Contract finishers who paint moulded display bezels by hand get an uneven film and lose time whenever the sprayer stops to reload. They need an automatic spray coating gantry that carries two air spray guns over one load while an operator changes the other. It stands in a ventilated booth whose air carries paint mist. It must stop when the booth's fan does, and must not exchange loads while the guard at the loading place is broken.

A load is three bezels side by side, each 190 × 560 × 6 mm, 660 × 560 mm in all. Each bezel has four locating pockets in its back, 150 × 380 mm apart.

The maker is a frame and sheet-metal machine builder. It has no money for moulds or casting patterns, and no machine that can face a two-metre frame.

| Need | Target or limit |
|---|---|
| Volume | 60 a year |
| Cost to build | €25,000 |
| Coverage | whole top face and all four edges, sprayed from vertical to 45° |
| Gun distance from the work | 200 to 250 mm |
| Gun speed, across and in depth | 1.5 m/s |
| Load on the gun mount | 4 kg |
| Work | 10 kg in each of two loads, turned at up to one turn a second |
| Exchange of loads | within 5 s |
| Loading height | 0.9 to 1.2 m |
| Room, everything moving, doors shut | 2.3 m wide, 2.3 m deep, 2.5 m high |
| Mass | 800 kg; pallet truck forks 85 mm high |
| Gap over fixed parts where fingers reach | 25 mm (ISO 13854) |
| Supply | 230 V single phase, 3 kW; air at 6 to 8 bar |

# The design

**What the work asks of the room**

A load measures 660 × 560 mm, so its corners turn on a radius of √(330² + 280²) = 433 mm. Two loads on a shuttle need three such places in a row, 3 × 866 = 2.6 m, which the 2.3 m room can't take. A beam turning about its middle needs only two. I put the loads 515 mm from the pivot. They pass each other with 1,030 − 866 = 164 mm to spare and sweep 948 mm, inside side panels 1,000 mm from the centre.

The rear load reaches 255 mm behind the frame, so the gantry's slides overhang the back by 500 mm. The frame itself stays 1,300 mm deep.

**A frame that nobody can machine**

A 20 mm steel bedplate of 2.0 × 1.3 m weighs 408 kg, half the mass limit before anything stands on it. I weld a skeleton of S235 box tube instead: 110 × 60 × 3 mm front posts, 110 × 110 × 4 mm rear posts and top beams.

The shop can't face this frame after welding. Each Y slide therefore stands on two jack screws and is bolted through shims of 2 to 6 mm. The right slide is the datum, and the left is set parallel to it.

**Fast strokes from one kind of slide**

At 1.5 m/s a ball screw of 20 mm lead turns at 4,500 rpm. A 20 mm screw on simple bearings 1.3 m apart whirls at about 1,400 rpm. A toothed belt has no such limit. On a 30-tooth pulley of 5 mm pitch, a 3,000 rpm motor with a 5:1 reducer gives 600 × 0.15 = 90 m/min, or 1.5 m/s.

The same module serves three times, twice for Y and once for X. It is a sawn 80 × 60 mm 6063 extrusion with milled 6061 end blocks and a size 20 rail. One set of fixtures then makes 180 modules a year.

The 750 W motor gives 2.39 × 5 × 0.94 / 0.0239 = 470 N. The bridge counts as 62 kg, so it reaches full speed in about 150 mm. The X carriage counts as 32 kg and needs about 77 mm.

A second Y motor would add a servo, a reducer and an amplifier. A 16 mm cross shaft costs far less. With half the force at the far side it twists by 5,600 × 1,270 / (80,000 × 6,434) = 0.014 rad, a lag of 0.33 mm at the belt. It whirls at about 1,150 rpm and runs at 600.

The shaft turns above the load being changed, where it could catch a sleeve or hair if it were bare. A bent steel cover, screwed under the front top beam, closes it off in front, below and behind. Only the last 23 mm at the right stay open to the rear, for a sensor's lead, and a 10 mm slot above, behind the beam.

With the bridge fully back, about 400 N hangs 305 mm behind the rear support. The extrusion sags by about 0.2 mm there (I ≈ 0.95 × 10⁶ mm⁴). The rail's blocks are rated at 17.8 kN.

Each carriage has a 60 J shock absorber. A runaway bridge brings 70 J to two of them, and the X carriage 36 J to one. A motor still pushing with its peak of 900 N adds 18 J over the 20 mm stroke, which makes 88 J and 54 J. How the two share the bridge's energy with the X carriage at one side has to be worked out.

**Ram and wrist under a low ceiling**

The ram is a 14 mm milled plate with two size 15 rails, and it moves 300 mm. Its cable chain is anchored on a mast, so the loop rises only half as far as the ram and tops out at 2,265 mm.

A rack and pinion gives 1.27 × 10 × 0.95 / 0.015 = 800 N. Ram, wrist and load weigh about 17 kg, or 170 N. The motor's brake holds 1.3 × 10 / 0.015 = 870 N.

The guns turn about the vertical and tilt about their bar. Both motors sit high on the ram, away from the mist, and a shaft inside the hollow wrist shaft drives the tilt. Standing still, 4 kg at the nozzle, 122 mm from the tilt axis, asks 4.8 N m of the 6 N m available. Turning has no weight to lift and is held to 10 N m, with a peak of 14 N m.

**Swinging and turning the loads**

An operator who leans sideways on a load with 200 N at 515 mm turns the beam with 103 N m, just over its drive's rated 100 N m. A plain geared motor would rely on its brake. A two-stop cam indexer locks in its dwell, and its hollow turret passes the cables.

The swing takes 3 s at 60°/s. The beam and loads come to about 14 kg m², and the cam's peak of about 1.9 rad/s² asks 27 N m against 90 × 1.5 × 0.75 = 100 N m.

Each load turns on a C45 spindle in two 6205 bearings 68 mm apart. A 200 W servo and a 30:1 worm box give 0.64 × 30 × 0.7 = 13 N m. Work and rack are about 0.9 kg m², so a turn a second is reached in under half a second.

The work's pockets lie 380 mm apart, so two laser-cut combs stand at that distance. Their pointed teeth find a pocket from 3.5 mm aside.

**Keeping mist out of the electrics**

The drives and controls sit in a closed cabinet under the work. Its deck is welded all round, and the doors and rear hatch close on foam. Clean air holds it about 50 Pa above the booth, and a pressure switch stops the machine if that fails. Whether the purge valve's 100 l/min make up for the leaks is to be tested. Vents would let mist in, so the steel skin sheds the heat: at 5.5 W/m²K its 7.5 m² pass about 300 W with a rise of about 7 K.

The console has plain ends for the same reason, as its touch panel and lamp give off only 6.5 W. Its hose and cable openings are packed with sealant.

On the cabinet's wall the main switch would sit 490 mm above the floor, 110 mm below the 0.6 m that IEC 60204-1 asks. It stands at 660 mm instead, in a folded steel box of its own on the left side. The box is bedded in sealant, and the cables reach it from the cabinet through two glands. Box and wall are left free of paint and sealant around its four screws, which earth it.

Stainless trays catch the drips inside the frame, and draw out to the front. Drips from the rear 255 mm of the load fall on the booth's floor. The trays rest on bare stainless runners, which also earth them.

**Made or bought**

Frame parts are sawn or laser-cut, welded and powder coated. Sheet parts are laser-cut and bent, aluminium blocks are milled, and shafts are turned or cut from bright bar and ground. At 60 a year no part pays for a mould.

Motors, reducers, indexer, rails, belts, chains, guns, valves and controls are bought, but for one small board that switches the guns' valves.

**Cables and hoses**

Each servo has one hybrid cable. The gantry's rise inside the right rear post, and those for X, Z and the wrist pass on through the chains. The racks' cables come up through the turret. Paint hoses never enter a tube or the cabinet. They run from a bracket behind that post straight into the Y chain.

**Assembly and service**

1. Weld and coat the frame.
2. Bring the indexer in through the 800 × 310 mm rear hatch, then fit the column and sensors.
3. Wire the main switch and screw it on in its box, then fit the wired mounting plates, doors and hatch.
4. Fit the beam, its drives, the racks and the trays.
5. Set both Y slides true, then couple them and cover the shaft.
6. Lower the bridge on with its ram, and screw it down.
7. Lay the chains, cables and hoses, pack the console's openings, and fit the console front.

The hatch later gives access to the indexer, and the doors to the electrics.

**Check against the brief**

- **Coverage:** met, with help from the wrist and racks. With the wrist unturned and pointing straight down, the guns stop 87 mm short of the load's rear edge. A tilt of about 15°, or half a turn of the rack, covers it. The rack brings each edge to the front for spraying at 45°.
- **Gun distance:** met. The nozzles can stand 16 to 316 mm above the work.
- **Gun speed:** met, 1.5 m/s on both axes. The outer gun passes the right edge by only 15 mm and is already braking there, so the inner gun sprays that strip. In depth the guns must brake from 237 mm short of the rear edge, so half a turn of the rack brings that part forward.
- **Gun load:** met standing still, 4.8 of 6 N m. At the rated force across, 470 / 32 = 15 m/s², it can ask about 8.6 N m of the tilt's 16 N m peak and 13 N m of the turn's 14 N m peak, so that is to be tested. X's peak of 900 N would ask 25 N m of the turn, so the controller must hold X to its rated force.
- **Work:** met by calculation, 10 kg on each rack. The motor and worm box could reach 600°/s against 360°/s.
- **Exchange:** met, 3 s.
- **Fan and guard:** wired for, to be tested. The booth's airflow switch opens the safety relay, which stops every axis. The guard takes the swing's torque off and sets its brake.
- **Loading height:** met, 1,052 mm.
- **Room:** met at 2,118 mm wide, about 2,070 mm deep with a load turning and the bridge fully back, and 2,265 mm high.
- **Mass:** estimated at 600 to 680 kg, to be weighed. The frame clears the floor by 95 mm for the forks.
- **Finger gap:** not shown over the tray walls. The drawn 655 − 630 = 25 mm leaves nothing for tolerance or for the beam's sag under a leaning operator, so the walls must come down by what these add up to. At the pivot collar it is 5 mm, too narrow for a finger to enter.
- **Supply:** 230 V met. Motors and controls add up to 3.0 kW before losses, though not all at once, so the highest draw in a cycle has to be worked out and the 3 kW tested. Air pressure at the guns is to be tested too.
- **Cost:** not costed, so parts and hours must be priced against the €25,000 before release. One Y motor, three like modules, stock tube and no moulds serve it.
- **Volume:** served by the same choices, with only fixtures to pay off. The shop's hours for 60 a year are still to be added up.

These weak spots remain:

- Rails, belts and servos on the gantry are bare. All of these will need cleaning, and flammable paint needs its own explosion assessment. Until that is done, only non-flammable paint may be sprayed.
- In some wrist poses the guns could strike the gantry. With the wrist turned, or tilted past 45°, the controller therefore lets the ram rise only 90 mm from its rest height, and 20 mm near the front, and narrows the travel of X. In any pose the ram rises at most 100 mm at the very front, where the hoses could rub on the shaft's cover. These limits are to be tested.
- The guard holds only the swing. At the front of their travel the guns reach 117 mm over the load being changed, and farther with the wrist turned, so Y needs a safe limit there, and the drive of whichever rack is in front a safe stop, both worked by the guard. This need is missed: the model has neither, and both must be made before release. It has to be worked out how safety-rated sensors tell the guard's relay where Y stands and which rack is in front. Whether that limit also keeps the guns out of the operator's reach is to be checked.
- A finger fits the 23 mm that the shaft's cover leaves open at the right, so that end must be closed around the sensor's lead before release. The 10 mm slot behind the beam is a miss too: the shaft lies √(55² + 10²) − 8 = 48 mm from it, and ISO 13857 asks 80 mm. The cover's rear wall must be made to close it.

design.py (build123d, millimetres) builds the pieces and their assembly, and ends with product, the parts list, where each made piece names the folder of its shop programs. Its other words: bodies: what moves as one, the first standing still; joins: how the copies of a body hold; joints: a tree, each at 0 in the pose drawn; stops: copies that meet at the end of a range; couples: gears, screws, belts and cables; cables: drawn only; order: each copy with the way it comes from, and how far; show: about six seconds of the product at work; bends: pressed aside as the other moves; carries: the load of its use; yearly: how many are made in a year; spec: the ratings, loads, sizes and flows of such a product; drives: what moves each axis; tools: tool points with their payload. Part 1 of 5:

FILE: design.py
"""Automatic spray coating gantry: X, Y and Z slides and a two-axis wrist carry twin guns over a swing beam with two turning racks."""
from collections import defaultdict
from contextlib import contextmanager
from itertools import cycle
from math import acos, asin, cos, pi, radians, sin, tan

from build123d import *


# ---------------------------------------------------------------- sizes
# Frame
HALF, FRONT, REAR = 1000, -700, 600
BOTTOM, DECK, KNEE, HEAD, TOP = 95, 610, 640, 1500, 1610
LEAN = 11.5  # of the front posts
BIG, SLIM, RAIL_D, BASE_RAIL, MULLION = 110, 60, 40, 100, 20  # sides of the tubes
WALL, BIG_WALL, SKIN = 3, 4, 1.5
INNER, POST_X, POST_Y = HALF - BIG, HALF - BIG / 2, REAR - BIG / 2
KNEE_MID = KNEE - SLIM / 2 * tan(radians(LEAN / 2))
POST_L = (HEAD - KNEE_MID) / cos(radians(LEAN))
TOP_FRONT, CAP_T = -525, 3
TOP_Y = TOP_FRONT + BIG / 2
SIDE_BEAM_L = REAR - CAP_T - TOP_Y
SIDE_RAIL_L, SILL = REAR - BIG - FRONT - SLIM, 630
BEARER_L, BEARER_X = REAR - FRONT - 2 * RAIL_D, (-720, -140, 140, 720)
PAN_T = 2
FLOOR = BOTTOM + SLIM + PAN_T
UPRIGHT_Y, UPRIGHT_L = -370, DECK - SLIM - FLOOR
DUCT, INNER_DUCT, DUCT_Z, CONSOLE_DUCT_X = 50, 70, 480, 200  # cable holes in the tubes
FOOT_T, FOOT_H = 20, 39
GUSSET_X, GUSSET_Z, GUSSET_LEAN, GUSSET_W, GUSSET_T = 843, 1300, 14, 46, 2
OUTRIGGER_Y, OUTRIGGER_WALL, HANGER_L, PAD_T, PAD_PITCH = (-230, POST_Y), 5, 130, 8, 150
SHIM_T, JACK_GAP, JACK_IN = 4, 2, 14  # room to line a Y module up sideways and in height; the jack screw from its pad
PAD_SLOT = (12, 8)  # upright, so that a Y module's screws follow its jack screws
TRUNKING, TRUNKING_IN, TRUNKING_HOLE = (40, 25, 2), 30, 20
PAINT_Z, PAINT_PORTS = 1400, [(-20, 55), (20, 55)]  # on a bracket behind the right rear post
REAR_PANEL = (2 * INNER + 40, DECK - BOTTOM - 30)
REAR_PORTS = {"mains": (-820, -60), "air": (-740, -60), "interlock": (-660, -60), "booth pressure": (-580, -60)}
HATCH, HATCH_UP, HATCH_LAP, HATCH_SEAL = (800, 310), 17.5, 25, (3, 2)  # its foam seal, free and squeezed
MAIN_SWITCH, AIR_VALVE = (-470, 660), (-470, 370)  # y and z on the left side; IEC 60204-1 asks at least 600 for the main switch
SWITCH_BOX = (50, -140, 45, 80)  # half its width, its bottom and top from the switch's axis, its depth
SWITCH_BOX_SCREWS, SWITCH_CABLES = [(x, y) for x in (-60, 60) for y in (-120, 30)], [(-16, -115), (16, -115)]  # clear of the side rail behind the panel
# Doors and trays
PAN_RELIEF, PAN_EDGE = 2 * SKIN + 1, SKIN + 0.15  # from a folded pan's corner to the end of a bend, and to the end of its wall
DOOR_LOW, DOOR_HIGH, JAMB = BOTTOM + BASE_RAIL, DECK - SLIM - MULLION, 760
DOOR_GAP, DOOR_D, DOOR_PIVOT = 3, 24, 743.5
DOOR_H, DOOR_REACH = DOOR_HIGH - DOOR_LOW - 2 * DOOR_GAP, DOOR_PIVOT - MULLION / 2 - DOOR_GAP
DOOR_Z, LATCH_X = (DOOR_LOW + DOOR_HIGH) / 2, 60
LATCH_FLATS, DOOR_STOP_W, DOOR_SEAL, DOOR_SQUEEZE = 20, 16, 12, 3
DOOR_STOP_Y, DOORWAY = FRONT + DOOR_D + DOOR_SEAL - DOOR_SQUEEZE, (JAMB - MULLION / 2, DOOR_HIGH - DOOR_LOW)
DOOR_BUTTONS = [(640, 468), (695, 468)]
TRAY_Z, RUNNER_W, RUNNER_Y = DECK + 2 * SKIN, 30, (FRONT + 25, -260, 170, REAR - 25)  # on the deck sheet and its runners
TRAY_W, TRAY_H, TRAY_RIM = INNER - 3.5, KNEE - TRAY_Z, (159, 149)
TRAY_LOW = 17  # the walls that the beam sweeps over leave a finger 25 mm, to ISO 13854
# Console; places on its panel are taken from the panel's middle
CONSOLE_X, CONSOLE_W, CONSOLE_H, CONSOLE_D = 120, 800, 230, 140
PANEL_W, PANEL_H, PANEL_T = 756, 200, 2
PANEL_SCREWS = [(x, z) for x in (-370, 0, 370) for z in (-93, 93)]
GAUGES, REGULATORS = [(-266, 38), (-186, 38)], [(-266, -42), (-186, -42)]
SELECTORS, BLACK_BUTTONS = [(-106, 38), (-26, 38)], [(-106, -42), (-26, -42)]
LAMP, RED_BUTTON, GREEN_BUTTON, STOP_BUTTON = (54, 38), (54, -42), (312, 26), (312, -52)
SCREEN, SCREEN_CUT, SCREEN_PITCH, BUTTON_HOLE = (184, -10), (146, 112), (153, 119), 22.3
# Mounting plates behind the doors; places from each plate's middle
MOUNT_W, MOUNT_H, MOUNT_T, MOUNT_X, MOUNT_PITCH = 620, 290, 4, 430, (580, 260)
DRIVE_X, INVERTER_X, DRIVE_Z, DRIVE_PITCH = [-235 + 65 * k for k in range(7)], 230, 48, 172
DIN_Z, DIN_L, DIN_SCREWS = {-1: 80, 1: -98}, 520, (-245, 245)
DIN_UNITS = {"terminals": ("Terminal block", -1, -210), "breaker": ("Circuit breaker", -1, -163), "control fuse": ("Control fuse", -1, -133),
             "contactor 1": ("Contactor", -1, -95), "contactor 2": ("Contactor", -1, -45), "safety": ("Safety relay", -1, 15), "controller": ("Motion controller", -1, 130),
             "24 V": ("Control terminals", 1, -190), "fuses": ("Fuse bank", 1, -10), "guard": ("Guard relay", 1, 160), "brake": ("Brake relay", 1, 210)}  # piece, plate, place on its rail
AIR_UNIT, PURGE, PRESSURE_SWITCH, BOARD, SUPPLY, FILTER = (-245, -60), (-180, -70), (-135, -70), (-60, -70), (95, -70), (230, -70)
AIR_OUTLETS, VALVE_INLET = [(34, 25), (34, 5)], 26
AIR_MAIN = 10  # hose, bore 7.5: it takes both guns' atomising air to the console
BOARD_SIZE, BOARD_PITCH, SUPPLY_PITCH, EAR_PITCH = (80, 60, 1.6), (70, 50), (117, 77), 100
BOARD_PLUGS = {"supply": (-22, 22), "inputs": (4, 22), "valve 1": (-17, -22), "valve 2": (7, -22)}
# Earthing points, each from its own piece's origin
PLATE_EARTH, FLOOR_EARTH, DOOR_EARTH_Y, RAM_EARTH_Y, SWING_EARTH = {-1: (250, 35), 1: (255, -62)}, (-60, -400), 2, 300, (45, -100)
# Belt module, used three times: x along it, y across, z up from the beam's underside
BEAM_L, BEAM_W, BEAM_H = 1400, 80, 60
SIDE_SLOTS, UNDER_SLOTS = (15, 45), (-15, 15)
PORTS = [(y, z) for y in (-24, 24) for z in (16, 30)]
RAIL_L, RAIL_PITCH, RAIL_HOLES, GUIDE_H = 1380, 60, 23, 30
GUIDE_X, GUIDE_PITCH = 95, (40, 53)
CARRIAGE_L, CARRIAGE_T, CARRIAGE_Z = 280, 16, BEAM_H + GUIDE_H
BLOCK_L, BLOCK_H, AXLE_Z, COVER_T = 80, 110, 70, 5
AXLE_X = (BEAM_L + BLOCK_L) / 2
WINDOW = (41, 56, 6.5)  # the pulley's room in an end block
COVER_SCREWS = [(y, z) for y in (-32, 32) for z in (-47, 32)]
BUFFER_H = 15
# End stops. At 1.5 m/s the bridge brings 70 J to its two shock absorbers and the carriage 36 J to its one; each takes 60 J, with 3.8 kN
ABSORBER_BODY, ABSORBER_STROKE, ABSORBER_CAP, ABSORBER_OFF = 140, 20, 15, 17
HOLDER, HOLDER_PITCH, ABSORBER_HOLE = (36, 30), 22, 20.5
END_STOP, END_STOP_PITCH, SENSOR_PITCH = (70, 74, 30), 26, 54
END_STOP_TOP = CARRIAGE_Z - 13  # its limit sensor lies 2 under the carriage plate, and trips 5 before the absorber meets it
REACH = {"y": (525, -535), "x": (515, -390)}  # where the absorber meets its stops, from the beam's middle; fully pressed in, ram and guns still clear the Y modules
TEETH, BELT_PITCH, BELT_W = 30, 5, 25
PULLEY_OD, BELT_BACK = 46.6, 50.1
BELT_WAY, BELT_CLAMP_PITCH, TENSION_Y = (28, 4.8), (40, 38), 29  # screwed home, the clamp squeezes the belt's back by 0.25 against the floor of its way
SLEEVE_L, SLEEVE_SCREW, REDUCER_PCD = 66, 18, 70
PILOT, SEAT_GROOVE, IDLER_AXLE, AXLE_SLOT, PULLEY_SEAT = (50, 3), (49.5, 1.85), 12, (24, 12.2), 28.05
SHAFT_D, SHAFT_KEY, KEY_AT, HUB_KEYWAY = 16, (25, 5, 3), 17, 10.3  # keys to DIN 6885: length, width, depth
MODULE_X, MODULE_Y, MODULE_Z = 685, 315, 1375
AT_Y, AT_X = -160, 400
PAD_X = MODULE_X + BEAM_W / 2 + SHIM_T
OUTRIGGER_L = INNER - PAD_X - PAD_T
BRIDGE_BACK, BRIDGE_Z = AT_Y + 85, MODULE_Z + CARRIAGE_Z + CARRIAGE_T
BRACKET_X, BRACKET_W, BRACKET_H, BRACKET_T, BRACKET_FOOT, BRACKET_PITCH = 665, 66, 137, 5, 38, 44
Y_CARRIAGE_OUT, Y_CARRIAGE_IN, TONGUE_IN, TONGUE_SCREWS = 38, 72, 120, (83, 109)  # from a Y module's middle; the bridge's beam is screwed down on the plate's tongue
CROSS_L, STUB_L = 1270, 88
GUARD_X, GUARD_SCREWS, GUARD_SCREW_Y = 641, (-570, -190, 190, 570), -34  # the cross shaft's cover; its screws lie in front of the shaft
# Cable chains
CHAIN_R, CHAIN_W, CHAIN_H = 100, 64, 34
CHAIN_PITCH = 2 * CHAIN_R * sin(radians(15))
Y_LINKS, X_LINKS, Z_LINKS = (10, 4), (2, 10), (5, 2)  # straight links in the fixed and the moving run
TROUGH_W, TROUGH_H, TROUGH_T, TROUGH_HOLE, MAST = 80, 25, 2.5, 6.5, (80, 50, 2)
Y_CHAIN_X, Y_BEND, Y_TROUGH = 836, -228, (-360, 820)  # the trough clears the screw heads at the bridge's end with any shim
Y_CABLE_X = (Y_CHAIN_X + TROUGH_W / 2 + INNER) / 2  # the Y module's own leads lie between trough and frame
X_CHAIN_Y, X_BEND, X_TROUGH_L = BRIDGE_BACK + 185, -183, 1440
Z_CHAIN_X, Z_BEND = 20, 2058
Y_ENDS, X_ENDS, Z_ENDS = ([bend + s * n * CHAIN_PITCH for n in links] for bend, s, links in ((Y_BEND, 1, Y_LINKS), (X_BEND, 1, X_LINKS), (Z_BEND, -1, Z_LINKS)))
CHAIN_END_T, CHAIN_END_SCREWS, CHAIN_GAP = 3, (-15, 15), 0.5
CHAIN_PIN_H = CHAIN_END_T + CHAIN_GAP + CHAIN_H / 2  # over an end bracket's foot
ARM_T, ARM_W, Y_ARM_Y, Z_ARM_L, Z_ARM_SCREWS = 5, 60, 80, 340, (-22, 22)
# Z slide: x to the right, y up, z toward the front
Z_RANGE, RAM_FOOT, RAM_L, RAM_W, RAM_T, RAM_WEB = (-120, 180), 1385, 480, 140, 14, 12
Z_RAIL_X, Z_RAIL_L, Z_RAIL_HOLES, Z_GUIDE_H, Z_GUIDE_Y, Z_GUIDE_PITCH = 42, 470, 8, 28, (84, 184), 26
PINION, PINION_HOLE, MODULE, PINION_TEETH = (-6, 134), 30, 1.5, 20
RACK_X, RACK_SCREWS = 17, (90, 190, 290, 390)
STOP_X, STOP_SIZE, STOP_PITCH = -9, (28, 15, 24), 16
CARRIAGE_STOPS, RAM_STOPS, Z_SENSOR = (81.5, 186.5), (7.5, 472.5), (15, 36)
X_CARRIAGE = [(-140, -36), (140, -36), (140, 68), (80, 92), (80, 260), (-80, 260), (-80, 92), (-140, 68)]
VALVES = [(-68, 150), (68, 150)]  # on the back of the carriage plate
ARM_SCREW_Y, X_ARM_X, MAST_FOOT, MAST_Y, MAST_L = 232, -58, 258, 270, 165
COVER_H, RAM_COVER_D, RAM_COVER_SCREWS, HOSE_GUIDE_Z = 268, 84, (50, 205), 150
HOSE_X, HOSE_D, HOSE_GUIDE_SCREWS = (-48, -36, -25, 8, 20, 31), (8, 6, 6, 8, 6, 6), (-9, 46)
# Wrist: origin on the turning axis at the ram's foot
WRIST_OFF, WRIST_BLOCK_W, WRIST_BLOCK_T, WRIST_BLOCKS, WRIST_SCREW_X = 34, 70, 20, (15, 235), 24
SHELF_Z, SHELF_T, SHELF_FRONT, LANTERN_H = 274, 12, RAM_COVER_D - RAM_WEB - WRIST_OFF, 36
TURN_MOTOR_X, TURN_SLIDE, TURN_TEETH, NUT_SLOT = -50.5, 2.4, (36, 18), (12.5, 7.2, 5.5)  # the reducer slides to tension its belt
WRIST_SHAFT, INNER_SHAFT, FLANGE_Z, FLANGE_PCD = (-29, 269), (-56, 295), -33, 44
TILT_Y, TILT_Z, GUN_X, CLAMP_T, CLAMP_FACE, GUN_PITCH, NOZZLE = -25, -75, (-170, -100), 24, 18, 43, 116
RAM_BED, WRIST_SHOULDER, WRIST_BORE, PULLEY_Z, PULLEY_H = WRIST_BLOCK_W + 0.2, 41, 11, 249, 20
LANTERN_PILOT, LANTERN_KEY_HOLE, TURN_PILOT, TURN_OPENING = 34, 12, (35.2, 3), 29
WRIST_SEAT, WRIST_KEY, WRIST_KEY_Z = 22, (16, 6, 3.5), PULLEY_Z + PULLEY_H / 2
KEYWAYS = {10: (3, 1.4), 18: (6, 2.8), 20: (6, 2.8), 22: (6, 2.8)}  # DIN 6885, by bore: width, depth in the hub
INNER_FLAT = (3, INNER_SHAFT[0], INNER_SHAFT[0] + 22)  # from the axis; from, to
GUN_BAR, TILT_SEAT, CLAMP_SLIT = 16, 14, 2
# Swing beam and racks
PIVOT_Y, SPINDLE_Y, SWING_Z = 60, 515, 655
SWING_L, SWING_W, SWING_H, SWING_EDGE = 1160, 160, 175, 32
COVER_PLAY, COVER_GAP, BAND_L, BAND_PLAY, DRAIN_Y = 1, 4, 240, 0.3, 400
CHANNEL_W, CHANNEL_L, CHANNEL_H, CHANNEL_T = SWING_W - 2 * (SKIN + COVER_PLAY), SWING_L - 2 * SKIN, 77, 4
END_SCREWS, END_SCREW_Z, SIDE_SCREW = (-35, 0, 35), 16, (60, 30)
PLATE_T, COLUMN_PCD, COLUMN_D, COLUMN_T, COLUMN_BORE, COLLAR_D, COLLAR_T = 10, 105, 130, 12, 36, 140, 5
INDEXER_Z, INDEXER_PITCH, TURRET_Z, CAM_AT = FLOOR + 15, (270, 160), 435, (110, 138)
COLUMN_TUBE, COLUMN_L, COLLAR_H = 76, SWING_Z - TURRET_Z - 2 * COLUMN_T, 40
# Swing sensors: a vane on the column covers one sensor at each station, and the one between them 15 degrees past either
VANE_R, VANE_ARC, VANE_T, SENSOR_R, STATION_ANGLE, DWELL_R = (43, 100), 150, 4, 85, 20, 35
INDEXER_TOP, INDEXER_SIDE, SENSOR_GAP, BARREL_L, SENSOR_SHELF, SENSOR_FEET = 240, 115, 2, 50, 60, [(-25, 52), (25, 52)]
TARGET_H = TURRET_Z + COLUMN_T + VANE_T - INDEXER_Z - INDEXER_TOP
HOUSING_PCD, WORM_OFF, WORM_Z = 80, 30, -32
HUB_Z, HUB_H, SPIDER_T, HUB_BORE, RACK_SIDE, RACK_TUBE, RACK_WALL = 927, 40, 8, 20, 400, 20, 2
WORM_SEAT, SPINDLE_KEY, SPINDLE_D, HUB_SPIGOT = 17.98, (32, 6, 3.5), 24, 34
COMB_L, COMB_H, COMB_T, TOOTH_W, TOOTH_TIP, TOOTH_POINT = 660, 57, 4, 14, 3, 12
POCKET_D, POCKET_FLARE = 4, 3.5  # in the back of the work
BEZEL, BEZEL_X, BEZEL_POST = (190, 560, 6), (-235, 0, 235), 75
# Standard sizes
PITCH = {3: 0.5, 4: 0.7, 5: 0.8, 6: 1, 8: 1.25, 10: 1.5, 16: 2}
CLEAR = {3: 3.4, 4: 4.5, 5: 5.5, 6: 6.6, 8: 9, 10: 11}
LOOSE_M6, STANDOFF_HOLE, SLIP = 7, 4.2, 0.04  # SLIP: what comes off a shaft for a sliding fit
RIVET_NUT_HOLE, RIVET_NUT_HEAD, CLINCH_HOLE, STUD_HOLE = 9, 0.5, 5.4, 4
JOURNAL, SEAT_6005, SEAT_6205 = 25.01, 46.98, 51.98  # 25 k5, 47 N7, 52 N7; both rings sit tight, so the bearings have clearance C3
SINK = {4: 8, 5: 10, 6: 11}
CAP_HEAD = {3: (5.5, 2.5), 4: (7, 3), 5: (8.5, 4), 6: (10, 5), 8: (13, 6), 10: (16, 8)}  # ISO 4762: head, key
WASHER = (6.4, 17, 3)  # DIN 7349, M6: bore, outside, thickness
BUTTON_HEAD = {4: (7.6, 2.2, 2.5), 5: (9.5, 2.75, 3)}  # ISO 7380: head, height, key
BEARINGS = {6005: (25, 32, 47, 12), 6205: (25, 33.6, 52, 15)}  # bore, inner ring, outside, width
SERVOS = {100: (40, 85, 30, 46, 4, 8, 25), 200: (60, 85, 50, 70, 5, 14, 30), 400: (60, 140, 50, 70, 5, 14, 30), 750: (80, 112, 70, 90, 5, 19, 35)}  # watts: flange, length, pilot, circle, screw, shaft, its length
SERVO_EAR, REDUCER_EAR, ADAPTER_TURN = 6, 8, {100: -45, 400: 0, 750: 0}
PLANETARY = {100: (42, 64, 35, 50, 4, 10, 34), 400: (60, 72, 50, 70, 5, 16, 40), 750: (60, 72, 50, 70, 5, 16, 36)}  # by its motor, in the same order

X, Y, Z = Vector(1, 0, 0), Vector(0, 1, 0), Vector(0, 0, 1)
LOW = (Align.CENTER, Align.CENTER, Align.MIN)
CUT = Mode.SUBTRACT


# ---------------------------------------------------------------- features
def place(origin, z=Z, x=None):
    """A place whose own z and x point the given ways."""
    return Location(Plane(origin, x_dir=x or (Y if abs(Vector(z).X) > 0.9 else X), z_dir=z))


def grid(dx, dy, z=0, about=(0, 0)):
    return [(about[0] + i * dx / 2, about[1] + j * dy / 2, z) for i in (-1, 1) for j in (-1, 1)]


def ring(circle, z=0, count=4, start=45, about=(0, 0)):
    turns = [radians(start + 360 * k / count) for k in range(count)]
    return [(about[0] + circle / 2 * cos(a), about[1] + circle / 2 * sin(a), z) for a in turns]


def row(count, pitch):
    return [(k - (count - 1) / 2) * pitch for k in range(count)]


def block(x0, x1, y0, y1, z0, z1, mode=Mode.ADD):
    with Locations(((x0 + x1) / 2, (y0 + y1) / 2, (z0 + z1) / 2)):
        Box(abs(x1 - x0), abs(y1 - y0), abs(z1 - z0), mode=mode)


def slab(w, h, r, z0, z1, at=(0, 0), mode=Mode.ADD):
    """A plate with round corners."""
    with BuildSketch(Plane.XY.offset(z0)) as outline:
        with Locations(at):
            RectangleRounded(w, h, r)
    extrude(outline.sketch, z1 - z0, mode=mode)


def prism(corners, z0, z1, r=0, plane=Plane.XY, mode=Mode.ADD):
    with BuildSketch(plane.offset(z0)) as outline:
        Polygon(*corners, align=None)
        if r:
            fillet(outline.vertices(), r)
    extrude(outline.sketch, z1 - z0, dir=plane.z_dir, mode=mode)


def rod(points, way, d, length, mode=Mode.ADD):
    with Locations(*[place(p, way) for p in points]):
        Cylinder(d / 2, length, align=LOW, mode=mode)


def disc(d, z0, z1, mode=Mode.ADD):
    rod([(0, 0, z0)], Z, d, z1 - z0, mode)


def hexagon(flats, z0, z1, mode=Mode.ADD):
    with BuildSketch(Plane.XY.offset(z0)) as outline:
        RegularPolygon(flats / 2, 6, major_radius=False)
    extrude(outline.sketch, z1 - z0, mode=mode)


def slot(at, way, along, length, width, depth, mode=CUT):
    with BuildSketch(Plane(at, x_dir=along, z_dir=way)) as outline:
        SlotOverall(length, width)
    extrude(outline.sketch, depth, mode=mode)


def drill(points, way, d, depth):
    rod(points, way, d, depth, CUT)


def tap(points, way, m, depth):
    """A blind thread, with the core hole running on under it."""
    drill(points, way, m, depth)
    drill(points, way, m - PITCH[m], depth + 2 * PITCH[m])


def counterbore(points, way, m, depth, through):
    drill(points, way, CLEAR[m], through)
    drill(points, way, SINK[m], depth)


def turned(*corners, edge=0.5):
    """Revolves corners (diameter, z), given anticlockwise; square outer corners get a chamfer."""
    points, outline = [Vector(d / 2, z) for d, z in corners], []
    for k, p in enumerate(points):
        a, b = p - points[k - 1], points[(k + 1) % len(points)] - p
        size = min(edge, 0.4 * a.length, 0.4 * b.length)
        square = edge and p.X > 0 and a.normalized().cross(b.normalized()).Z > 0.99
        outline += [p - a.normalized() * size, p + b.normalized() * size] if square else [p]
    with BuildSketch(Plane.XZ) as section:
        Polygon(*outline, align=None)
    revolve(section.sketch, Axis.Z)


def groove(inner, outer, z0, width):
    with BuildSketch(Plane.XY.offset(z0)) as band:
        Circle(outer / 2)
        Circle(inner / 2, mode=CUT)
    extrude(band.sketch, width, mode=CUT)


def flat(x, z0, z1):
    block(x, x + 10, -15, 15, z0, z1, CUT)


def keyway(bore, z0, z1):
    width, depth = KEYWAYS[bore]
    block(0, bore / 2 + depth, -width / 2, width / 2, z0, z1, CUT)


def lead_in(at, way, d, size=0.5):
    with Locations(place(at, way)):
        Cone(d / 2 + size, d / 2, size, align=LOW, mode=CUT)


def tube(w, h, wall, length, start=0, end=0):
    """Box tube along z from 0; its ends are mitred about y."""
    slab(w, h, 1.5 * wall, -w, length + w)
    slab(w - 2 * wall, h - 2 * wall, 0.5 * wall, -w, length + w, mode=CUT)
    a, b = w * tan(radians(start)), w * tan(radians(end))
    prism([(-w, -a), (w, a), (w, length + b), (-w, length - b)], -h, h, plane=Plane.XZ, mode=Mode.INTERSECT)


def folded(plane, corners, t, z0, z1):
    """Bent sheet: the metal lies left of the line through the corners; inside radius t."""
    line = [Vector(*c) for c in corners]
    ways = [(b - a).normalized() for a, b in zip(line, line[1:])]
    lefts = [Vector(-w.Y, w.X) for w in ways]
    other = [p + (a + b) * (t / (1 + a.dot(b))) for p, a, b in zip(line, lefts[:1] + lefts, lefts + lefts[-1:])]
    with BuildSketch(plane.offset(z0)) as section:
        Polygon(*line, *other[::-1], align=None)
        for k in range(1, len(line) - 1):
            left_turn = ways[k - 1].cross(ways[k]).Z > 0
            for corner, outside in ((line[k], left_turn), (other[k], not left_turn)):
                fillet(section.vertices().sort_by_distance(corner)[0], 2 * t if outside else t)
    extrude(section.sketch, z1 - z0, dir=plane.z_dir)


# ---------------------------------------------------------------- frame
def make_front_leg():
    with BuildPart() as leg:
        tube(SLIM, BIG, WALL, KNEE_MID - BOTTOM, end=-LEAN / 2)
    return leg.part


def make_front_post():
    with BuildPart() as post:
        tube(SLIM, BIG, WALL, POST_L, LEAN / 2, LEAN)
    return post.part


def make_rear_post():
    with BuildPart() as post:
        tube(BIG, BIG, BIG_WALL, HEAD - BOTTOM)
        drill([(-BIG / 2, 0, DUCT_Z - BOTTOM)], X, DUCT, BIG_WALL)
    return post.part


def make_front_top_beam():
    with BuildPart() as beam:  # from the left corner; x to the rear, y up
        tube(BIG, BIG, BIG_WALL, 2 * POST_X, 45, -45)
        drill([(0, BIG / 2, POST_X + CONSOLE_DUCT_X)], -Y, DUCT, BIG_WALL)
        drill([(MODULE_Y - AXLE_X + GUARD_SCREW_Y - TOP_Y, -BIG / 2, POST_X + x) for x in GUARD_SCREWS], Y, 4, BIG_WALL)
    return beam.part


def make_left_top_beam():
    with BuildPart() as beam:  # from the front corner; x inward
        tube(BIG, BIG, BIG_WALL, SIDE_BEAM_L, 45)
    return beam.part


def make_right_top_beam():
    with BuildPart() as beam:
        add(make_left_top_beam())
        drill([(0, -BIG / 2, POST_Y - TOP_Y)], Y, INNER_DUCT, BIG_WALL)
        drill([(BIG / 2, 0, POST_Y - TOP_Y)], -X, DUCT, BIG_WALL)
    return beam.part


def make_beam_cap():
    with BuildPart() as cap:
        slab(BIG - 2, BIG - 2, 5, 0, CAP_T)
    return cap.part


def make_side_rail():
    with BuildPart() as rail:
        tube(BIG, SLIM, WALL, SIDE_RAIL_L)
    return rail.part


def make_base_rail():
    with BuildPart() as rail:
        tube(RAIL_D, BASE_RAIL, WALL, 2 * INNER)
        drill([((DOOR_D - RAIL_D) / 2, BASE_RAIL / 2, INNER + s * DOOR_PIVOT) for s in (-1, 1)], -Y, RIVET_NUT_HOLE, WALL)
    return rail.part


def make_deck_rail():
    with BuildPart() as rail:
        tube(RAIL_D, SLIM, WALL, 2 * INNER)
    return rail.part


def make_door_header():
    with BuildPart() as header:
        tube(RAIL_D, MULLION, WALL, 2 * INNER)
        drill([((DOOR_D - RAIL_D) / 2, -MULLION / 2, INNER + s * DOOR_PIVOT) for s in (-1, 1)], Y, RIVET_NUT_HOLE, WALL)
    return header.part


def make_mullion():
    with BuildPart() as mullion:
        tube(MULLION, RAIL_D, WALL, DOOR_HIGH - DOOR_LOW)
    return mullion.part


def make_bearer():
    with BuildPart() as bearer:
        tube(RAIL_D, SLIM, WALL, BEARER_L)
    return bearer.part


def make_upright():
    with BuildPart() as upright:
        tube(RAIL_D, SLIM, WALL, UPRIGHT_L)
        drill([(0, -SLIM / 2, DOOR_Z - FLOOR + z) for z in row(2, MOUNT_PITCH[1])], Y, RIVET_NUT_HOLE, WALL)
    return upright.part


def make_hanger():
    with BuildPart() as hanger:
        tube(SLIM, BIG, WALL, HANGER_L)
    return hanger.part


def make_outrigger():
    with BuildPart() as outrigger:
        tube(RAIL_D, BASE_RAIL, OUTRIGGER_WALL, OUTRIGGER_L)
        drill([(0, BASE_RAIL / 2, INNER - Y_CHAIN_X)], -Y, 5, OUTRIGGER_WALL)
    return outrigger.part


PAD_HOLES = [(x, z, PAD_T) for x in row(2, PAD_PITCH) for z in SIDE_SLOTS]


def make_module_pad():
    with BuildPart() as pad:
        slab(PAD_PITCH + 30, BASE_RAIL + JACK_GAP, 3, 0, PAD_T, (0, (BASE_RAIL - JACK_GAP) / 2))
        for at in PAD_HOLES:
            slot(at, -Z, Y, *PAD_SLOT, PAD_T)
    return pad.part


def make_module_ledge():  # carries a Y module on its jack screw
    with BuildPart() as ledge:
        slab(100, 2 * JACK_IN + PAD_T, 3, -PAD_T, 0, (0, PAD_T / 2))
        disc(6, -PAD_T, 0, CUT)
    return ledge.part


def make_module_shim():  # cut from 2 to 6 mm sheet to suit each pad, and made up with foil until the rails lie parallel within 0.05; over 5 its screws are M6x25
    with BuildPart() as shim:
        slab(PAD_PITCH + 30, BEAM_H, 3, 0, SHIM_T, (0, BEAM_H / 2))
        for x in row(2, PAD_PITCH):
            slot((x, 0, 0), Z, Y, 2 * SIDE_SLOTS[1] + LOOSE_M6, LOOSE_M6, SHIM_T)
    return shim.part


def make_paint_bracket():
    with BuildPart() as bracket:
        slab(90, 80, 3, 0, CAP_T, (0, 40))
        drill(PAINT_PORTS, Z, 14.5, CAP_T)
    return bracket.part


TRUNKING_L = HALF - TRUNKING_IN - CONSOLE_X - CONSOLE_W / 2


def make_top_trunking():
    with BuildPart() as trunking:
        tube(*TRUNKING, TRUNKING_L, end=45)
    return trunking.part


def make_right_gusset():
    s, c, bend = sin(radians(GUSSET_LEAN)), cos(radians(GUSSET_LEAN)), 2 * GUSSET_T
    wide, high = INNER - GUSSET_X, HEAD - GUSSET_Z
    corner = lambda x, z: (x * c + z * s, z * c - x * s)
    length = (high - bend * s) / c
    with BuildPart() as gusset:  # z up its sloping web
        folded(Plane.XY, [(18, GUSSET_W / 2), (0, GUSSET_W / 2), (0, -GUSSET_W / 2), (120, -GUSSET_W / 2)], GUSSET_T, -20, length)
        prism([(-1, 0), (bend, 0), corner(wide, bend * s), corner(wide, high), (bend, length), (-1, length)], -GUSSET_W, GUSSET_W, plane=Plane.XZ, mode=Mode.INTERSECT)
    return gusset.part


def make_left_gusset():
    with BuildPart() as gusset:
        add(mirror(make_right_gusset(), Plane.XZ, mode=Mode.PRIVATE))
    return gusset.part


def make_rear_gusset():
    with BuildPart() as gusset:
        prism([(0, 0), (0, -110), (40, -110), (90, 0)], -PAD_T / 2, PAD_T / 2)
    return gusset.part


def make_foot_plate():
    with BuildPart() as plate:
        slab(BIG - 2, SLIM - 2, 4, 0, FOOT_T)
        disc(16, 0, FOOT_T, CUT)
    return plate.part


def make_side_panel():
    with BuildPart() as panel:
        prism([(FRONT + 5, BOTTOM + 5), (REAR - 5, BOTTOM + 5), (REAR - 5, HEAD + 8), (TOP_FRONT + 7, HEAD + 8), (FRONT + 5, KNEE)], 0, SKIN, r=2)
    return panel.part


def make_switch_side_panel():
    with BuildPart() as panel:
        add(make_side_panel())
        drill([AIR_VALVE], Z, BUTTON_HOLE, SKIN)
        for points, d in ((SWITCH_BOX_SCREWS, RIVET_NUT_HOLE), (SWITCH_CABLES, 20.5)):
            drill([(MAIN_SWITCH[0] + x, MAIN_SWITCH[1] + y) for x, y in points], Z, d, SKIN)
    return panel.part


def make_switch_box():
    """Folded on four edges, with a flange on each side; its corners and their reliefs are TIG-welded shut, and it is bedded in sealant."""
    w, low, high, d = SWITCH_BOX
    relief, edge = PAN_RELIEF, PAN_EDGE
    with BuildPart() as box:
        folded(Plane.XZ, [(w + 20, SKIN), (w, SKIN), (w, d), (-w, d), (-w, SKIN), (-w - 20, SKIN)], SKIN, relief - high, -relief - low)
        folded(Plane.YZ, [(high, 0), (high, d), (low, d), (low, 0)], SKIN, relief - w, w - relief)
        for x in (-w, w - SKIN):
            block(x, x + SKIN, low + edge, high - edge, relief, d - relief)
        for y in (low, high - SKIN):
            block(edge - w, w - edge, y, y + SKIN, 0, d - relief)
        drill([(0, 0, d)], -Z, BUTTON_HOLE, SKIN)
        drill(SWITCH_BOX_SCREWS, Z, CLEAR[6], SKIN)
    return box.part


def make_filler_panel():
    with BuildPart() as panel:
        slab(INNER - JAMB - MULLION, DOOR_HIGH - DOOR_LOW, 2, 0, SKIN)
    return panel.part


HATCH_PITCH = [side + HATCH_LAP for side in HATCH]
HATCH_SCREWS = [(x, y) for x in row(6, HATCH_PITCH[0] / 5) for y in row(2, HATCH_PITCH[1])] + [(x, 0) for x in row(2, HATCH_PITCH[0])]


def make_rear_panel():  # under the spray station, so it has no vents
    with BuildPart() as panel:
        slab(*REAR_PANEL, 3, 0, SKIN)
        for port, at in REAR_PORTS.items():
            drill([at], Z, 20.5 if port == "mains" else 14.5, SKIN)
        slab(*HATCH, 10, 0, SKIN, (0, HATCH_UP), CUT)
        drill([(x, y + HATCH_UP) for x, y in HATCH_SCREWS], Z, CLINCH_HOLE, SKIN)
    return panel.part


def make_service_hatch():
    with BuildPart() as hatch:
        slab(*[side + 2 * HATCH_LAP for side in HATCH], 8, 0, PAN_T)
        drill(HATCH_SCREWS, Z, 4.8, PAN_T)
    return hatch.part


def make_deck_sheet():  # the cabinet's roof
    with BuildPart() as sheet:
        slab(2 * INNER, REAR - FRONT - 16, 1, 0, SKIN, (0, (FRONT + REAR) / 2))
        drill([(0, PIVOT_Y)], Z, COLLAR_D + 0.4, SKIN)
    return sheet.part


def make_tray_runner():  # bare stainless steel: the trays slide on it and are earthed through it
    with BuildPart() as runner:
        slab(2 * BEARER_X[3], RUNNER_W, 3, 0, SKIN)
    return runner.part


def make_floor_pan():
    with BuildPart() as pan:
        slab(2 * INNER - 2, BEARER_L - 2, 3, 0, PAN_T)
        drill([FLOOR_EARTH], Z, STUD_HOLE, PAN_T)
    return pan.part


def make_indexer_plate():
    with BuildPart() as plate:
        slab(320, 300, 8, 0, INDEXER_Z - FLOOR)
        drill(grid(*INDEXER_PITCH), Z, 10, INDEXER_Z - FLOOR)
    return plate.part


def make_collar_plate():
    with BuildPart() as plate:
        slab(2 * BEARER_X[2] - RAIL_D, 200, 2, 0, COLLAR_T)
        disc(COLLAR_D - 2 * WALL, 0, COLLAR_T, CUT)
    return plate.part


def make_pivot_collar():  # welded last, centred on a mandrel that is screwed to the indexer plate
    with BuildPart() as collar:
        disc(COLLAR_D, 0, COLLAR_H)
        disc(COLLAR_D - 2 * WALL, 0, COLLAR_H, CUT)
    return collar.part


def tray_pan(x0, x1, y0, y1, outer_h):
    """Four walls that meet edge to edge; the corners and their reliefs are TIG-welded shut. The front and right walls are outer_h high."""
    relief, edge = PAN_RELIEF, PAN_EDGE
    folded(Plane.XZ, [(x0, TRAY_LOW), (x0, 0), (x1, 0), (x1, outer_h)], SKIN, relief - y1, -relief - y0)
    folded(Plane.YZ, [(y0, outer_h), (y0, 0), (y1, 0), (y1, TRAY_LOW)], SKIN, x0 + relief, x1 - relief)
    for x, y, high in ((x0, y1 - SKIN, TRAY_LOW), (x1 - SKIN, y0, outer_h)):
        block(x, x + SKIN, y0 + edge, y1 - edge, relief, high)
        block(x0 + edge, x1 - edge, y, y + SKIN, relief, high)


def make_right_tray():
    length, width = (side + 0.2 for side in TRAY_RIM)
    with BuildPart() as tray:  # its notch is open to the rear, so it draws straight out past the pivot collar
        tray_pan(0, TRAY_W, FRONT, REAR, TRAY_H)
        slot((0, PIVOT_Y, 0), Z, X, length, width, TRAY_H)
        block(0, length / 2, PIVOT_Y, REAR, 0, TRAY_H, CUT)
    return tray.part


def make_left_tray():
    with BuildPart() as tray:
        add(mirror(make_right_tray(), Plane.YZ, mode=Mode.PRIVATE))
    return tray.part


def make_centre_tray():  # behind the pivot collar
    half = TRAY_RIM[0] / 2 - 2.5
    with BuildPart() as tray:
        tray_pan(-half, half, PIVOT_Y + COLLAR_D / 2 + 4, REAR, TRAY_LOW)
    return tray.part


def make_tray_rim():  # closes a tray's notch
    length, width = TRAY_RIM
    with BuildPart() as rim:
        slot((0, 0, 0), Z, X, length, width, TRAY_LOW, Mode.ADD)
        slot((0, 0, 0), Z, X, length - 2 * SKIN, width - 2 * SKIN, TRAY_LOW)
        block(0, length, -width, 0, 0, TRAY_LOW, Mode.INTERSECT)
        block(length / 2 - SKIN, length / 2, 0, REAR - PIVOT_Y, 0, TRAY_LOW)
    return rim.part


def door_pan(side):
    """A door folded on four edges, about its pivot; side 1 is the right one. Its corners and their reliefs are TIG-welded shut, so the rim seals all round."""
    d, bend, edge = DOOR_D / 2, PAN_RELIEF, PAN_EDGE
    x0, x1 = sorted((side * d, -side * DOOR_REACH))
    folded(Plane.XY, [(x0, d), (x0, -d), (x1, -d), (x1, d)], SKIN, bend - DOOR_H / 2, DOOR_H / 2 - bend)
    folded(Plane.YZ, [(d, DOOR_H / 2), (-d, DOOR_H / 2), (-d, -DOOR_H / 2), (d, -DOOR_H / 2)], SKIN, x0 + bend, x1 - bend)
    for x, z in ((x0, -DOOR_H / 2), (x1 - SKIN, DOOR_H / 2 - SKIN)):
        block(x, x + SKIN, bend - d, d, edge - DOOR_H / 2, DOOR_H / 2 - edge)
        block(x0 + edge, x1 - edge, bend - d, d, z, z + SKIN)
    disc(8.3, -DOOR_H / 2, DOOR_H / 2, CUT)
    drill([(side * d, DOOR_EARTH_Y, 0)], X * -side, STUD_HOLE, SKIN)
    with BuildSketch(Plane((side * (LATCH_X - DOOR_PIVOT), -d, 0), x_dir=X, z_dir=Y)) as cut_out:  # its flats keep the latch from turning
        Circle(BUTTON_HOLE / 2)
        Rectangle(LATCH_FLATS + 0.3, 30, mode=Mode.INTERSECT)
    extrude(cut_out.sketch, SKIN, mode=CUT)


def make_left_door():
    with BuildPart() as door:
        door_pan(-1)
    return door.part


def make_right_door():
    with BuildPart() as door:
        door_pan(1)
        drill([(x - DOOR_PIVOT, -DOOR_D / 2, z - DOOR_Z) for x, z in DOOR_BUTTONS], Y, BUTTON_HOLE, SKIN)
    return door.part


def doorway_rim(width, t):
    w, h = DOORWAY
    slab(w, h, 1, 0, t)
    slab(w - 2 * width, h - 2 * width, 3, 0, t, mode=CUT)


def make_door_stop():  # backs the door's seal all round
    with BuildPart() as stop:
        doorway_rim(DOOR_STOP_W, PAN_T)
    return stop.part


def ears(at, pitch=EAR_PITCH, z=0):
    return [(at[0], at[1] + y, z) for y in row(2, pitch)]


def make_drive_mounting_plate():
    with BuildPart() as plate:
        slab(MOUNT_W, MOUNT_H, 4, 0, MOUNT_T)
        drill(grid(*MOUNT_PITCH), Z, 7.5, MOUNT_T)
        drill([p for x in (*DRIVE_X, INVERTER_X) for p in ears((x, DRIVE_Z), DRIVE_PITCH)] + [(x, DIN_Z[1]) for x in DIN_SCREWS] + [PLATE_EARTH[1]], Z, 4, MOUNT_T)
    return plate.part


def make_control_mounting_plate():
    with BuildPart() as plate:
        slab(MOUNT_W, MOUNT_H, 4, 0, MOUNT_T)
        drill(grid(*MOUNT_PITCH), Z, 7.5, MOUNT_T)
        drill([p for at in (AIR_UNIT, PURGE, PRESSURE_SWITCH, FILTER) for p in ears(at)] + [(x, DIN_Z[-1]) for x in DIN_SCREWS] + [PLATE_EARTH[-1]], Z, 4, MOUNT_T)
        drill(grid(*SUPPLY_PITCH, about=SUPPLY), Z, CLEAR[3], MOUNT_T)
        drill(grid(*BOARD_PITCH, about=BOARD), Z, STANDOFF_HOLE, MOUNT_T)
    return plate.part


# ---------------------------------------------------------------- console
def make_console_shell():
    with BuildPart() as shell:
        folded(Plane.YZ, [(CONSOLE_D, CONSOLE_H), (0, CONSOLE_H), (0, 0), (CONSOLE_D, 0)], SKIN, SKIN - CONSOLE_W / 2, CONSOLE_W / 2 - SKIN)
        with BuildSketch(Plane.XZ):
            with Locations((0, CONSOLE_H / 2)):
                RectangleRounded(PANEL_W - 36, PANEL_H - 32, 4)
        extrude(amount=-SKIN, mode=CUT)
        drill([(x, 0, CONSOLE_H / 2 + z) for x, z in PANEL_SCREWS], Y, CLINCH_HOLE, SKIN)
        drill([(CONSOLE_DUCT_X - CONSOLE_X, BIG / 2, 0)], Z, DUCT + 10, SKIN)
    return shell.part


def make_console_back():
    with BuildPart() as back:
        slab(CONSOLE_W - 2 * SKIN, CONSOLE_H - 2 * SKIN, 1, 0, SKIN)
    return back.part


def make_console_end():  # no louvres, to keep the mist out
    with BuildPart() as end:
        block(-CONSOLE_D / 2, CONSOLE_D / 2, 0, CONSOLE_H, 0, SKIN)
    return end.part


TRUNKING_MOUTH = (TRUNKING_IN - CONSOLE_D / 2, TRUNKING[1] / 2 + 0.5)


def make_console_duct_end():
    with BuildPart() as end:
        add(make_console_end())
        drill([TRUNKING_MOUTH], Z, TRUNKING_HOLE, SKIN)
    return end.part


def make_console_panel():
    with BuildPart() as panel:
        slab(PANEL_W, PANEL_H, 3, 0, PANEL_T)
        drill(PANEL_SCREWS, Z, 4.8, PANEL_T)
        drill(GAUGES, Z, 63.5, PANEL_T)
        drill(REGULATORS, Z, 33.5, PANEL_T)
        drill([*SELECTORS, *BLACK_BUTTONS, LAMP, RED_BUTTON, GREEN_BUTTON, STOP_BUTTON], Z, BUTTON_HOLE, PANEL_T)  # IEC 60947-5-1, 22 mm
        slab(*SCREEN_CUT, 1, 0, PANEL_T, SCREEN, CUT)
        drill(grid(*SCREEN_PITCH, about=SCREEN), Z, CLEAR[3], PANEL_T)
    return panel.part


# ---------------------------------------------------------------- belt modules
def module_section():
    tee = [(-4.1, 0), (4.1, 0), (4.1, 3), (7.5, 3), (7.5, 6.5), (4.5, 10), (-4.5, 10), (-7.5, 6.5), (-7.5, 3), (-4.1, 3)]  # slot 8
    with BuildSketch() as section:
        with Locations((0, BEAM_H / 2)):
            RectangleRounded(BEAM_W, BEAM_H, 2)
        with Locations((0, 32.5)):  # the belt returns through this room
            RectangleRounded(34, 37, 3, mode=CUT)
        with Locations((-23.5, 46.5), (23.5, 46.5)):
            RectangleRounded(6, 19, 2, mode=CUT)
        with Locations(*[Pos(y, 0) for y in UNDER_SLOTS], *[Pos(s * BEAM_W / 2, z) * Rot(0, 0, s * 90) for s in (-1, 1) for z in SIDE_SLOTS]):
            Polygon(*tee, align=None, mode=CUT)
        with Locations(*PORTS):
            Circle(2.5, mode=CUT)
    return section.sketch


def make_module_beam():
    with BuildPart() as beam:
        extrude(Plane.YZ * module_section(), BEAM_L / 2, both=True)
        drill([(x, 0, BEAM_H) for x in row(RAIL_HOLES, RAIL_PITCH)], -Z, 5, 12)
        for s in (-1, 1):
            drill([(s * BEAM_L / 2, y, z) for y, z in PORTS], X * -s, 6, 15)
    return beam.part


def end_block():
    """About the pulley's axis, y; x points away from the beam."""
    half = BLOCK_L / 2
    block(-half, half, -BEAM_W / 2, BEAM_W / 2, -AXLE_Z, BLOCK_H - AXLE_Z)
    with BuildSketch(Plane.YZ) as window:
        RectangleRounded(*WINDOW)
    extrude(window.sketch, half, both=True, mode=CUT)
    counterbore([(half, y, z - AXLE_Z) for y, z in PORTS], -X, 6, 12, BLOCK_L)
    tap([(half, y, z) for y, z in COVER_SCREWS], -X, 5, 9)


def make_drive_block():
    with BuildPart() as housing:
        end_block()
        face = (0, BEAM_W / 2, 0)
        drill([face], -Y, SEAT_6005, BEAM_W)
        drill([face], -Y, *PILOT)  # the reducer's
        lead_in(face, -Y, PILOT[0])
        lead_in((0, -BEAM_W / 2, 0), Y, SEAT_6005)
        for s in (-1, 1):
            drill([(0, s * SLEEVE_L / 2, 0)], Y * s, *SEAT_GROOVE)  # DIN 472
        tap([(x, BEAM_W / 2, z) for x, z, _ in ring(REDUCER_PCD)], -Y, 5, 10)
    return housing.part


def make_idler_block():
    with BuildPart() as housing:
        end_block()
        slot((0, -BEAM_W / 2, 0), Y, X, *AXLE_SLOT, BEAM_W)
        counterbore([(BLOCK_L / 2, s * TENSION_Y, 0) for s in (-1, 1)], -X, 5, 6, BLOCK_L / 2 - 6)
    return housing.part


def make_end_cover():
    with BuildPart() as cover:
        slab(BEAM_W, BLOCK_H, 2, 0, COVER_T, (0, BLOCK_H / 2 - AXLE_Z))
        drill(COVER_SCREWS, Z, CLEAR[5], COVER_T)
    return cover.part


def make_pulley_sleeve():
    end, seat = SLEEVE_L / 2, SLEEVE_L / 2 - 12
    with BuildPart() as sleeve:
        turned((16, -end), (JOURNAL, -end), (JOURNAL, -seat), (PULLEY_SEAT, -seat), (PULLEY_SEAT, 15), (31, 15), (31, seat), (JOURNAL, seat), (JOURNAL, end), (16, end))
        block(0, HUB_KEYWAY, -SHAFT_KEY[1] / 2, SHAFT_KEY[1] / 2, -end, end, CUT)  # DIN 6885
        drill([(0, 0, s * SLEEVE_SCREW) for s in (-1, 1)], Y, 4, 16)
    return sleeve.part


def make_idler_axle():
    with BuildPart() as axle:
        turned((0, -39), (IDLER_AXLE - SLIP, -39), (IDLER_AXLE - SLIP, 39), (0, 39))
        drill([(6, 0, s * TENSION_Y) for s in (-1, 1)], -X, 5, 12)
    return axle.part


def keyed_shaft(length):
    disc(SHAFT_D - SLIP, 0, length)
    slot((SHAFT_D / 2, 0, KEY_AT), -X, Z, *SHAFT_KEY)


def make_cross_shaft():
    with BuildPart() as shaft:
        keyed_shaft(CROSS_L)
    return shaft.part


def make_stub_shaft():
    with BuildPart() as shaft:
        keyed_shaft(STUB_L)
    return shaft.part


def make_shaft_guard():  # y from the cross shaft's axis, z from the front top beam's underside
    with BuildPart() as guard:
        folded(Plane.YZ, [(20, 0), (20, -77), (-20, -77), (-20, 0), (-45, 0)], SKIN, -GUARD_X, GUARD_X)
        block(GUARD_X - 19, GUARD_X + 1, 10, 25, -80, 1, CUT)  # for the limit sensor's lead
        drill([(x, GUARD_SCREW_Y, 0) for x in GUARD_SCREWS], -Z, CLEAR[4], SKIN)
    return guard.part


GUIDE_SCREWS = [p for s in (-1, 1) for p in grid(*GUIDE_PITCH, CARRIAGE_T, (s * GUIDE_X, 0))]


def holder_screws(side, z=CARRIAGE_T):
    return [(x, side * (BEAM_W / 2 + ABSORBER_OFF), z) for x in row(2, HOLDER_PITCH)]


def carriage_features(side):
    block(-CARRIAGE_L / 2, CARRIAGE_L / 2, -BELT_WAY[0] / 2, BELT_WAY[0] / 2, 0, BELT_WAY[1], CUT)
    counterbore(GUIDE_SCREWS + holder_screws(side), -Z, 6, 8, CARRIAGE_T)
    counterbore(grid(*BELT_CLAMP_PITCH, CARRIAGE_T), -Z, 5, 7, CARRIAGE_T)


def make_absorber_holder():  # hangs under a carriage plate; y up, z out from the beam's side
    w, t = HOLDER
    with BuildPart() as holder:
        block(-w / 2, w / 2, SIDE_SLOTS[1] - 16, CARRIAGE_Z, ABSORBER_OFF - t / 2, ABSORBER_OFF + t / 2)
        drill([(w / 2, SIDE_SLOTS[1], ABSORBER_OFF)], -X, ABSORBER_HOLE, w)
        tap([(x, CARRIAGE_Z, ABSORBER_OFF) for x in row(2, HOLDER_PITCH)], -Y, 6, 14)
    return holder.part


END_STOP_SCREWS = [(x, y) for x in row(2, END_STOP_PITCH) for y in SIDE_SLOTS]


def make_end_stop():  # in the same coordinates
    w, h, t = END_STOP
    with BuildPart() as stop:
        block(-w / 2, w / 2, END_STOP_TOP - h, END_STOP_TOP, 0, t)
        counterbore([(*p, t) for p in END_STOP_SCREWS], -Z, 6, 8, t)
        tap([(x, END_STOP_TOP, t / 2) for x in row(2, SENSOR_PITCH)], -Y, 6, 10)
    return stop.part


def tongue_screws(side, z=0):
    return [(AT_Y - BRIDGE_BACK + x, side * y, z) for x in SIDE_SLOTS for y in TONGUE_SCREWS]


TONGUE_FRONT = AT_Y - BRIDGE_BACK + BEAM_H


def y_carriage_plate(side):
    """Its wide side and its tongue lie inward, under the bridge."""
    half, outer, inner, tip = CARRIAGE_L / 2, -side * Y_CARRIAGE_OUT, side * Y_CARRIAGE_IN, side * TONGUE_IN
    prism([(-half, outer), (half, outer), (half, inner), (TONGUE_FRONT, inner), (TONGUE_FRONT, tip), (-half, tip)][::side], 0, CARRIAGE_T, r=7)
    carriage_features(side)
    drill([(AT_Y - BRIDGE_BACK - BRACKET_FOOT, side * (MODULE_X - BRACKET_X) + y) for y in row(2, BRACKET_PITCH)], Z, 6, CARRIAGE_T)
    drill(tongue_screws(side), Z, CLEAR[6], CARRIAGE_T)


def make_y_carriage_plate():
    with BuildPart() as plate:
        y_carriage_plate(-1)
    return plate.part


def make_left_y_carriage_plate():
    with BuildPart() as plate:
        y_carriage_plate(1)
    return plate.part

Z_GUIDES = [(s * Z_RAIL_X, y) for s in (-1, 1) for y in Z_GUIDE_Y]
Z_GUIDE_SCREWS = [p for at in Z_GUIDES for p in grid(Z_GUIDE_PITCH, Z_GUIDE_PITCH, about=at)]
X_ARM_SCREWS, MAST_SCREWS = row(2, 24), row(2, 60)


def stop_screws(levels):
    return [(STOP_X + x, y, 0) for y in levels for x in row(2, STOP_PITCH)]


def make_x_carriage_plate():
    with BuildPart() as plate:
        prism(X_CARRIAGE, 0, CARRIAGE_T, r=7)
        carriage_features(1)
        counterbore(Z_GUIDE_SCREWS, Z, 4, 4.5, CARRIAGE_T)
        drill([PINION], Z, PINION_HOLE, CARRIAGE_T)
        drill([PINION], Z, *PILOT)
        lead_in(PINION, Z, PILOT[0])
        counterbore(ring(REDUCER_PCD, CARRIAGE_T, about=PINION), -Z, 5, 7, CARRIAGE_T)
        drill(stop_screws(CARRIAGE_STOPS) + [p for at in VALVES for p in ears(at)], Z, 4, CARRIAGE_T)
        drill([Z_SENSOR] + [(X_ARM_X + x, ARM_SCREW_Y) for x in X_ARM_SCREWS] + [(Z_CHAIN_X + x, ARM_SCREW_Y) for x in MAST_SCREWS], Z, 6, CARRIAGE_T)
    return plate.part


BRACKET_WEB_SCREWS = [(x, BRACKET_T, BEAM_W / 2 + z) for x in row(2, BRACKET_PITCH) for z in UNDER_SLOTS]
BRACKET_FOOT_SCREWS = [(x, BRACKET_FOOT, BRACKET_T) for x in row(2, BRACKET_PITCH)]
Y_ARM_SCREWS = [(-12, Y_ARM_Y + y) for y in row(2, 24)]


def make_bridge_bracket():
    reach = X_CHAIN_Y - BRIDGE_BACK
    with BuildPart() as bracket:
        folded(Plane.YZ, [(reach + TROUGH_W / 2, BRACKET_H), (0, BRACKET_H), (0, 0), (55, 0)], BRACKET_T, -BRACKET_W / 2, BRACKET_W / 2)
        drill(BRACKET_WEB_SCREWS, -Y, LOOSE_M6, BRACKET_T)
        drill(BRACKET_FOOT_SCREWS, -Z, LOOSE_M6, BRACKET_T)
        drill([(x, y, BRACKET_H) for x, y, _ in BRACKET_FOOT_SCREWS], -Z, 11, BRACKET_T)  # for the driver
        drill([(x, y, BRACKET_H) for x, y in [(0, reach), *Y_ARM_SCREWS]], -Z, 5, BRACKET_T)
    return bracket.part


# ---------------------------------------------------------------- chain troughs and arms
TROUGH = [(-TROUGH_W / 2, 0), (TROUGH_W / 2, 0), (TROUGH_W / 2, TROUGH_H), (TROUGH_W / 2 - TROUGH_T, TROUGH_H), (TROUGH_W / 2 - TROUGH_T, TROUGH_T),
          (TROUGH_T - TROUGH_W / 2, TROUGH_T), (TROUGH_T - TROUGH_W / 2, TROUGH_H), (-TROUGH_W / 2, TROUGH_H)]
BEND_RISE = TROUGH_T + CHAIN_PIN_H + CHAIN_R  # from a trough's underside to the middle of its chain's bend
ARM_RISE = TROUGH_T + 2 * CHAIN_R  # and to the arm under the upper run


def make_y_trough():
    with BuildPart() as trough:
        prism(TROUGH, *Y_TROUGH, plane=Plane.YZ)
        drill([(y, 0, 0) for y in OUTRIGGER_Y], Z, TROUGH_HOLE, TROUGH_T)
        drill([(Y_ENDS[0], y) for y in CHAIN_END_SCREWS], Z, CLEAR[4], TROUGH_T)
    return trough.part


def make_x_trough():
    with BuildPart() as trough:
        prism(TROUGH, -X_TROUGH_L / 2, X_TROUGH_L / 2, plane=Plane.YZ)
        drill([(s * BRACKET_X, 0, 0) for s in (-1, 1)], Z, TROUGH_HOLE, TROUGH_T)
        drill([(X_ENDS[0], y) for y in CHAIN_END_SCREWS], Z, CLEAR[4], TROUGH_T)
    return trough.part


def make_y_chain_arm():
    rise, reach = MODULE_Z + BASE_RAIL + ARM_RISE - BRIDGE_Z - BRACKET_H - ARM_T, Y_CHAIN_X + CHAIN_W / 2 - BRACKET_X
    with BuildPart() as arm:
        folded(Plane.XZ, [(-28, 0), (28, 0), (28, rise), (reach, rise)], ARM_T, -Y_ARM_Y - ARM_W / 2, -Y_ARM_Y + ARM_W / 2)
        block(reach - CHAIN_W, reach, 0, Y_ARM_Y, rise, rise + ARM_T)
        drill(Y_ARM_SCREWS, Z, CLEAR[5], ARM_T)
        drill([(Y_CHAIN_X - BRACKET_X + x, Y_ENDS[1] - BRIDGE_BACK, rise) for x in CHAIN_END_SCREWS], Z, 4, ARM_T)
    return arm.part


def make_x_chain_arm():
    rise, reach = BRACKET_H + ARM_RISE - BEAM_W / 2 - ARM_SCREW_Y, X_CHAIN_Y - BRIDGE_BACK + CARRIAGE_Z
    with BuildPart() as arm:
        folded(Plane.YZ, [(reach + CHAIN_W / 2, rise), (0, rise), (0, -18)], ARM_T, -ARM_W / 2, ARM_W / 2)
        drill([(x, 0, 0) for x in X_ARM_SCREWS], Y, CLEAR[6], ARM_T)
        drill([(X_ENDS[1] - AT_X - X_ARM_X, reach + y, rise) for y in CHAIN_END_SCREWS], -Z, 4, ARM_T)
    return arm.part


def make_mast_bracket():
    rise = MAST_Y - ARM_SCREW_Y
    with BuildPart() as bracket:
        folded(Plane.YZ, [(CARRIAGE_Z + MAST[1] / 2 + 12, rise), (0, rise), (0, -18)], ARM_T, -47, 47)
        slab(MAST[0] + 0.3, MAST[1] + 0.3, 3, rise - ARM_T, rise, (0, CARRIAGE_Z), CUT)
        drill([(x, 0, 0) for x in MAST_SCREWS], Y, CLEAR[6], ARM_T)
    return bracket.part


def make_chain_mast():
    with BuildPart() as mast:
        tube(*MAST, MAST_L)
        drill([(x, MAST[1] / 2, Z_ENDS[0] - BRIDGE_Z - BEAM_W / 2 - MAST_FOOT) for x in CHAIN_END_SCREWS], -Y, CLEAR[4], MAST[1])  # the front pair lets the key in
    return mast.part


def make_z_chain_arm():
    with BuildPart() as arm:
        slab(CHAIN_W, Z_ARM_L, 3, 0, ARM_T, (0, Z_ARM_L / 2 - 9))  # from its screws in the motor shelf
        drill([(x, 0) for x in Z_ARM_SCREWS], Z, CLEAR[5], ARM_T)
        drill([(x, Z_ENDS[1] - RAM_FOOT - SHELF_Z - SHELF_T / 2) for x in CHAIN_END_SCREWS], Z, 4, ARM_T)
    return arm.part
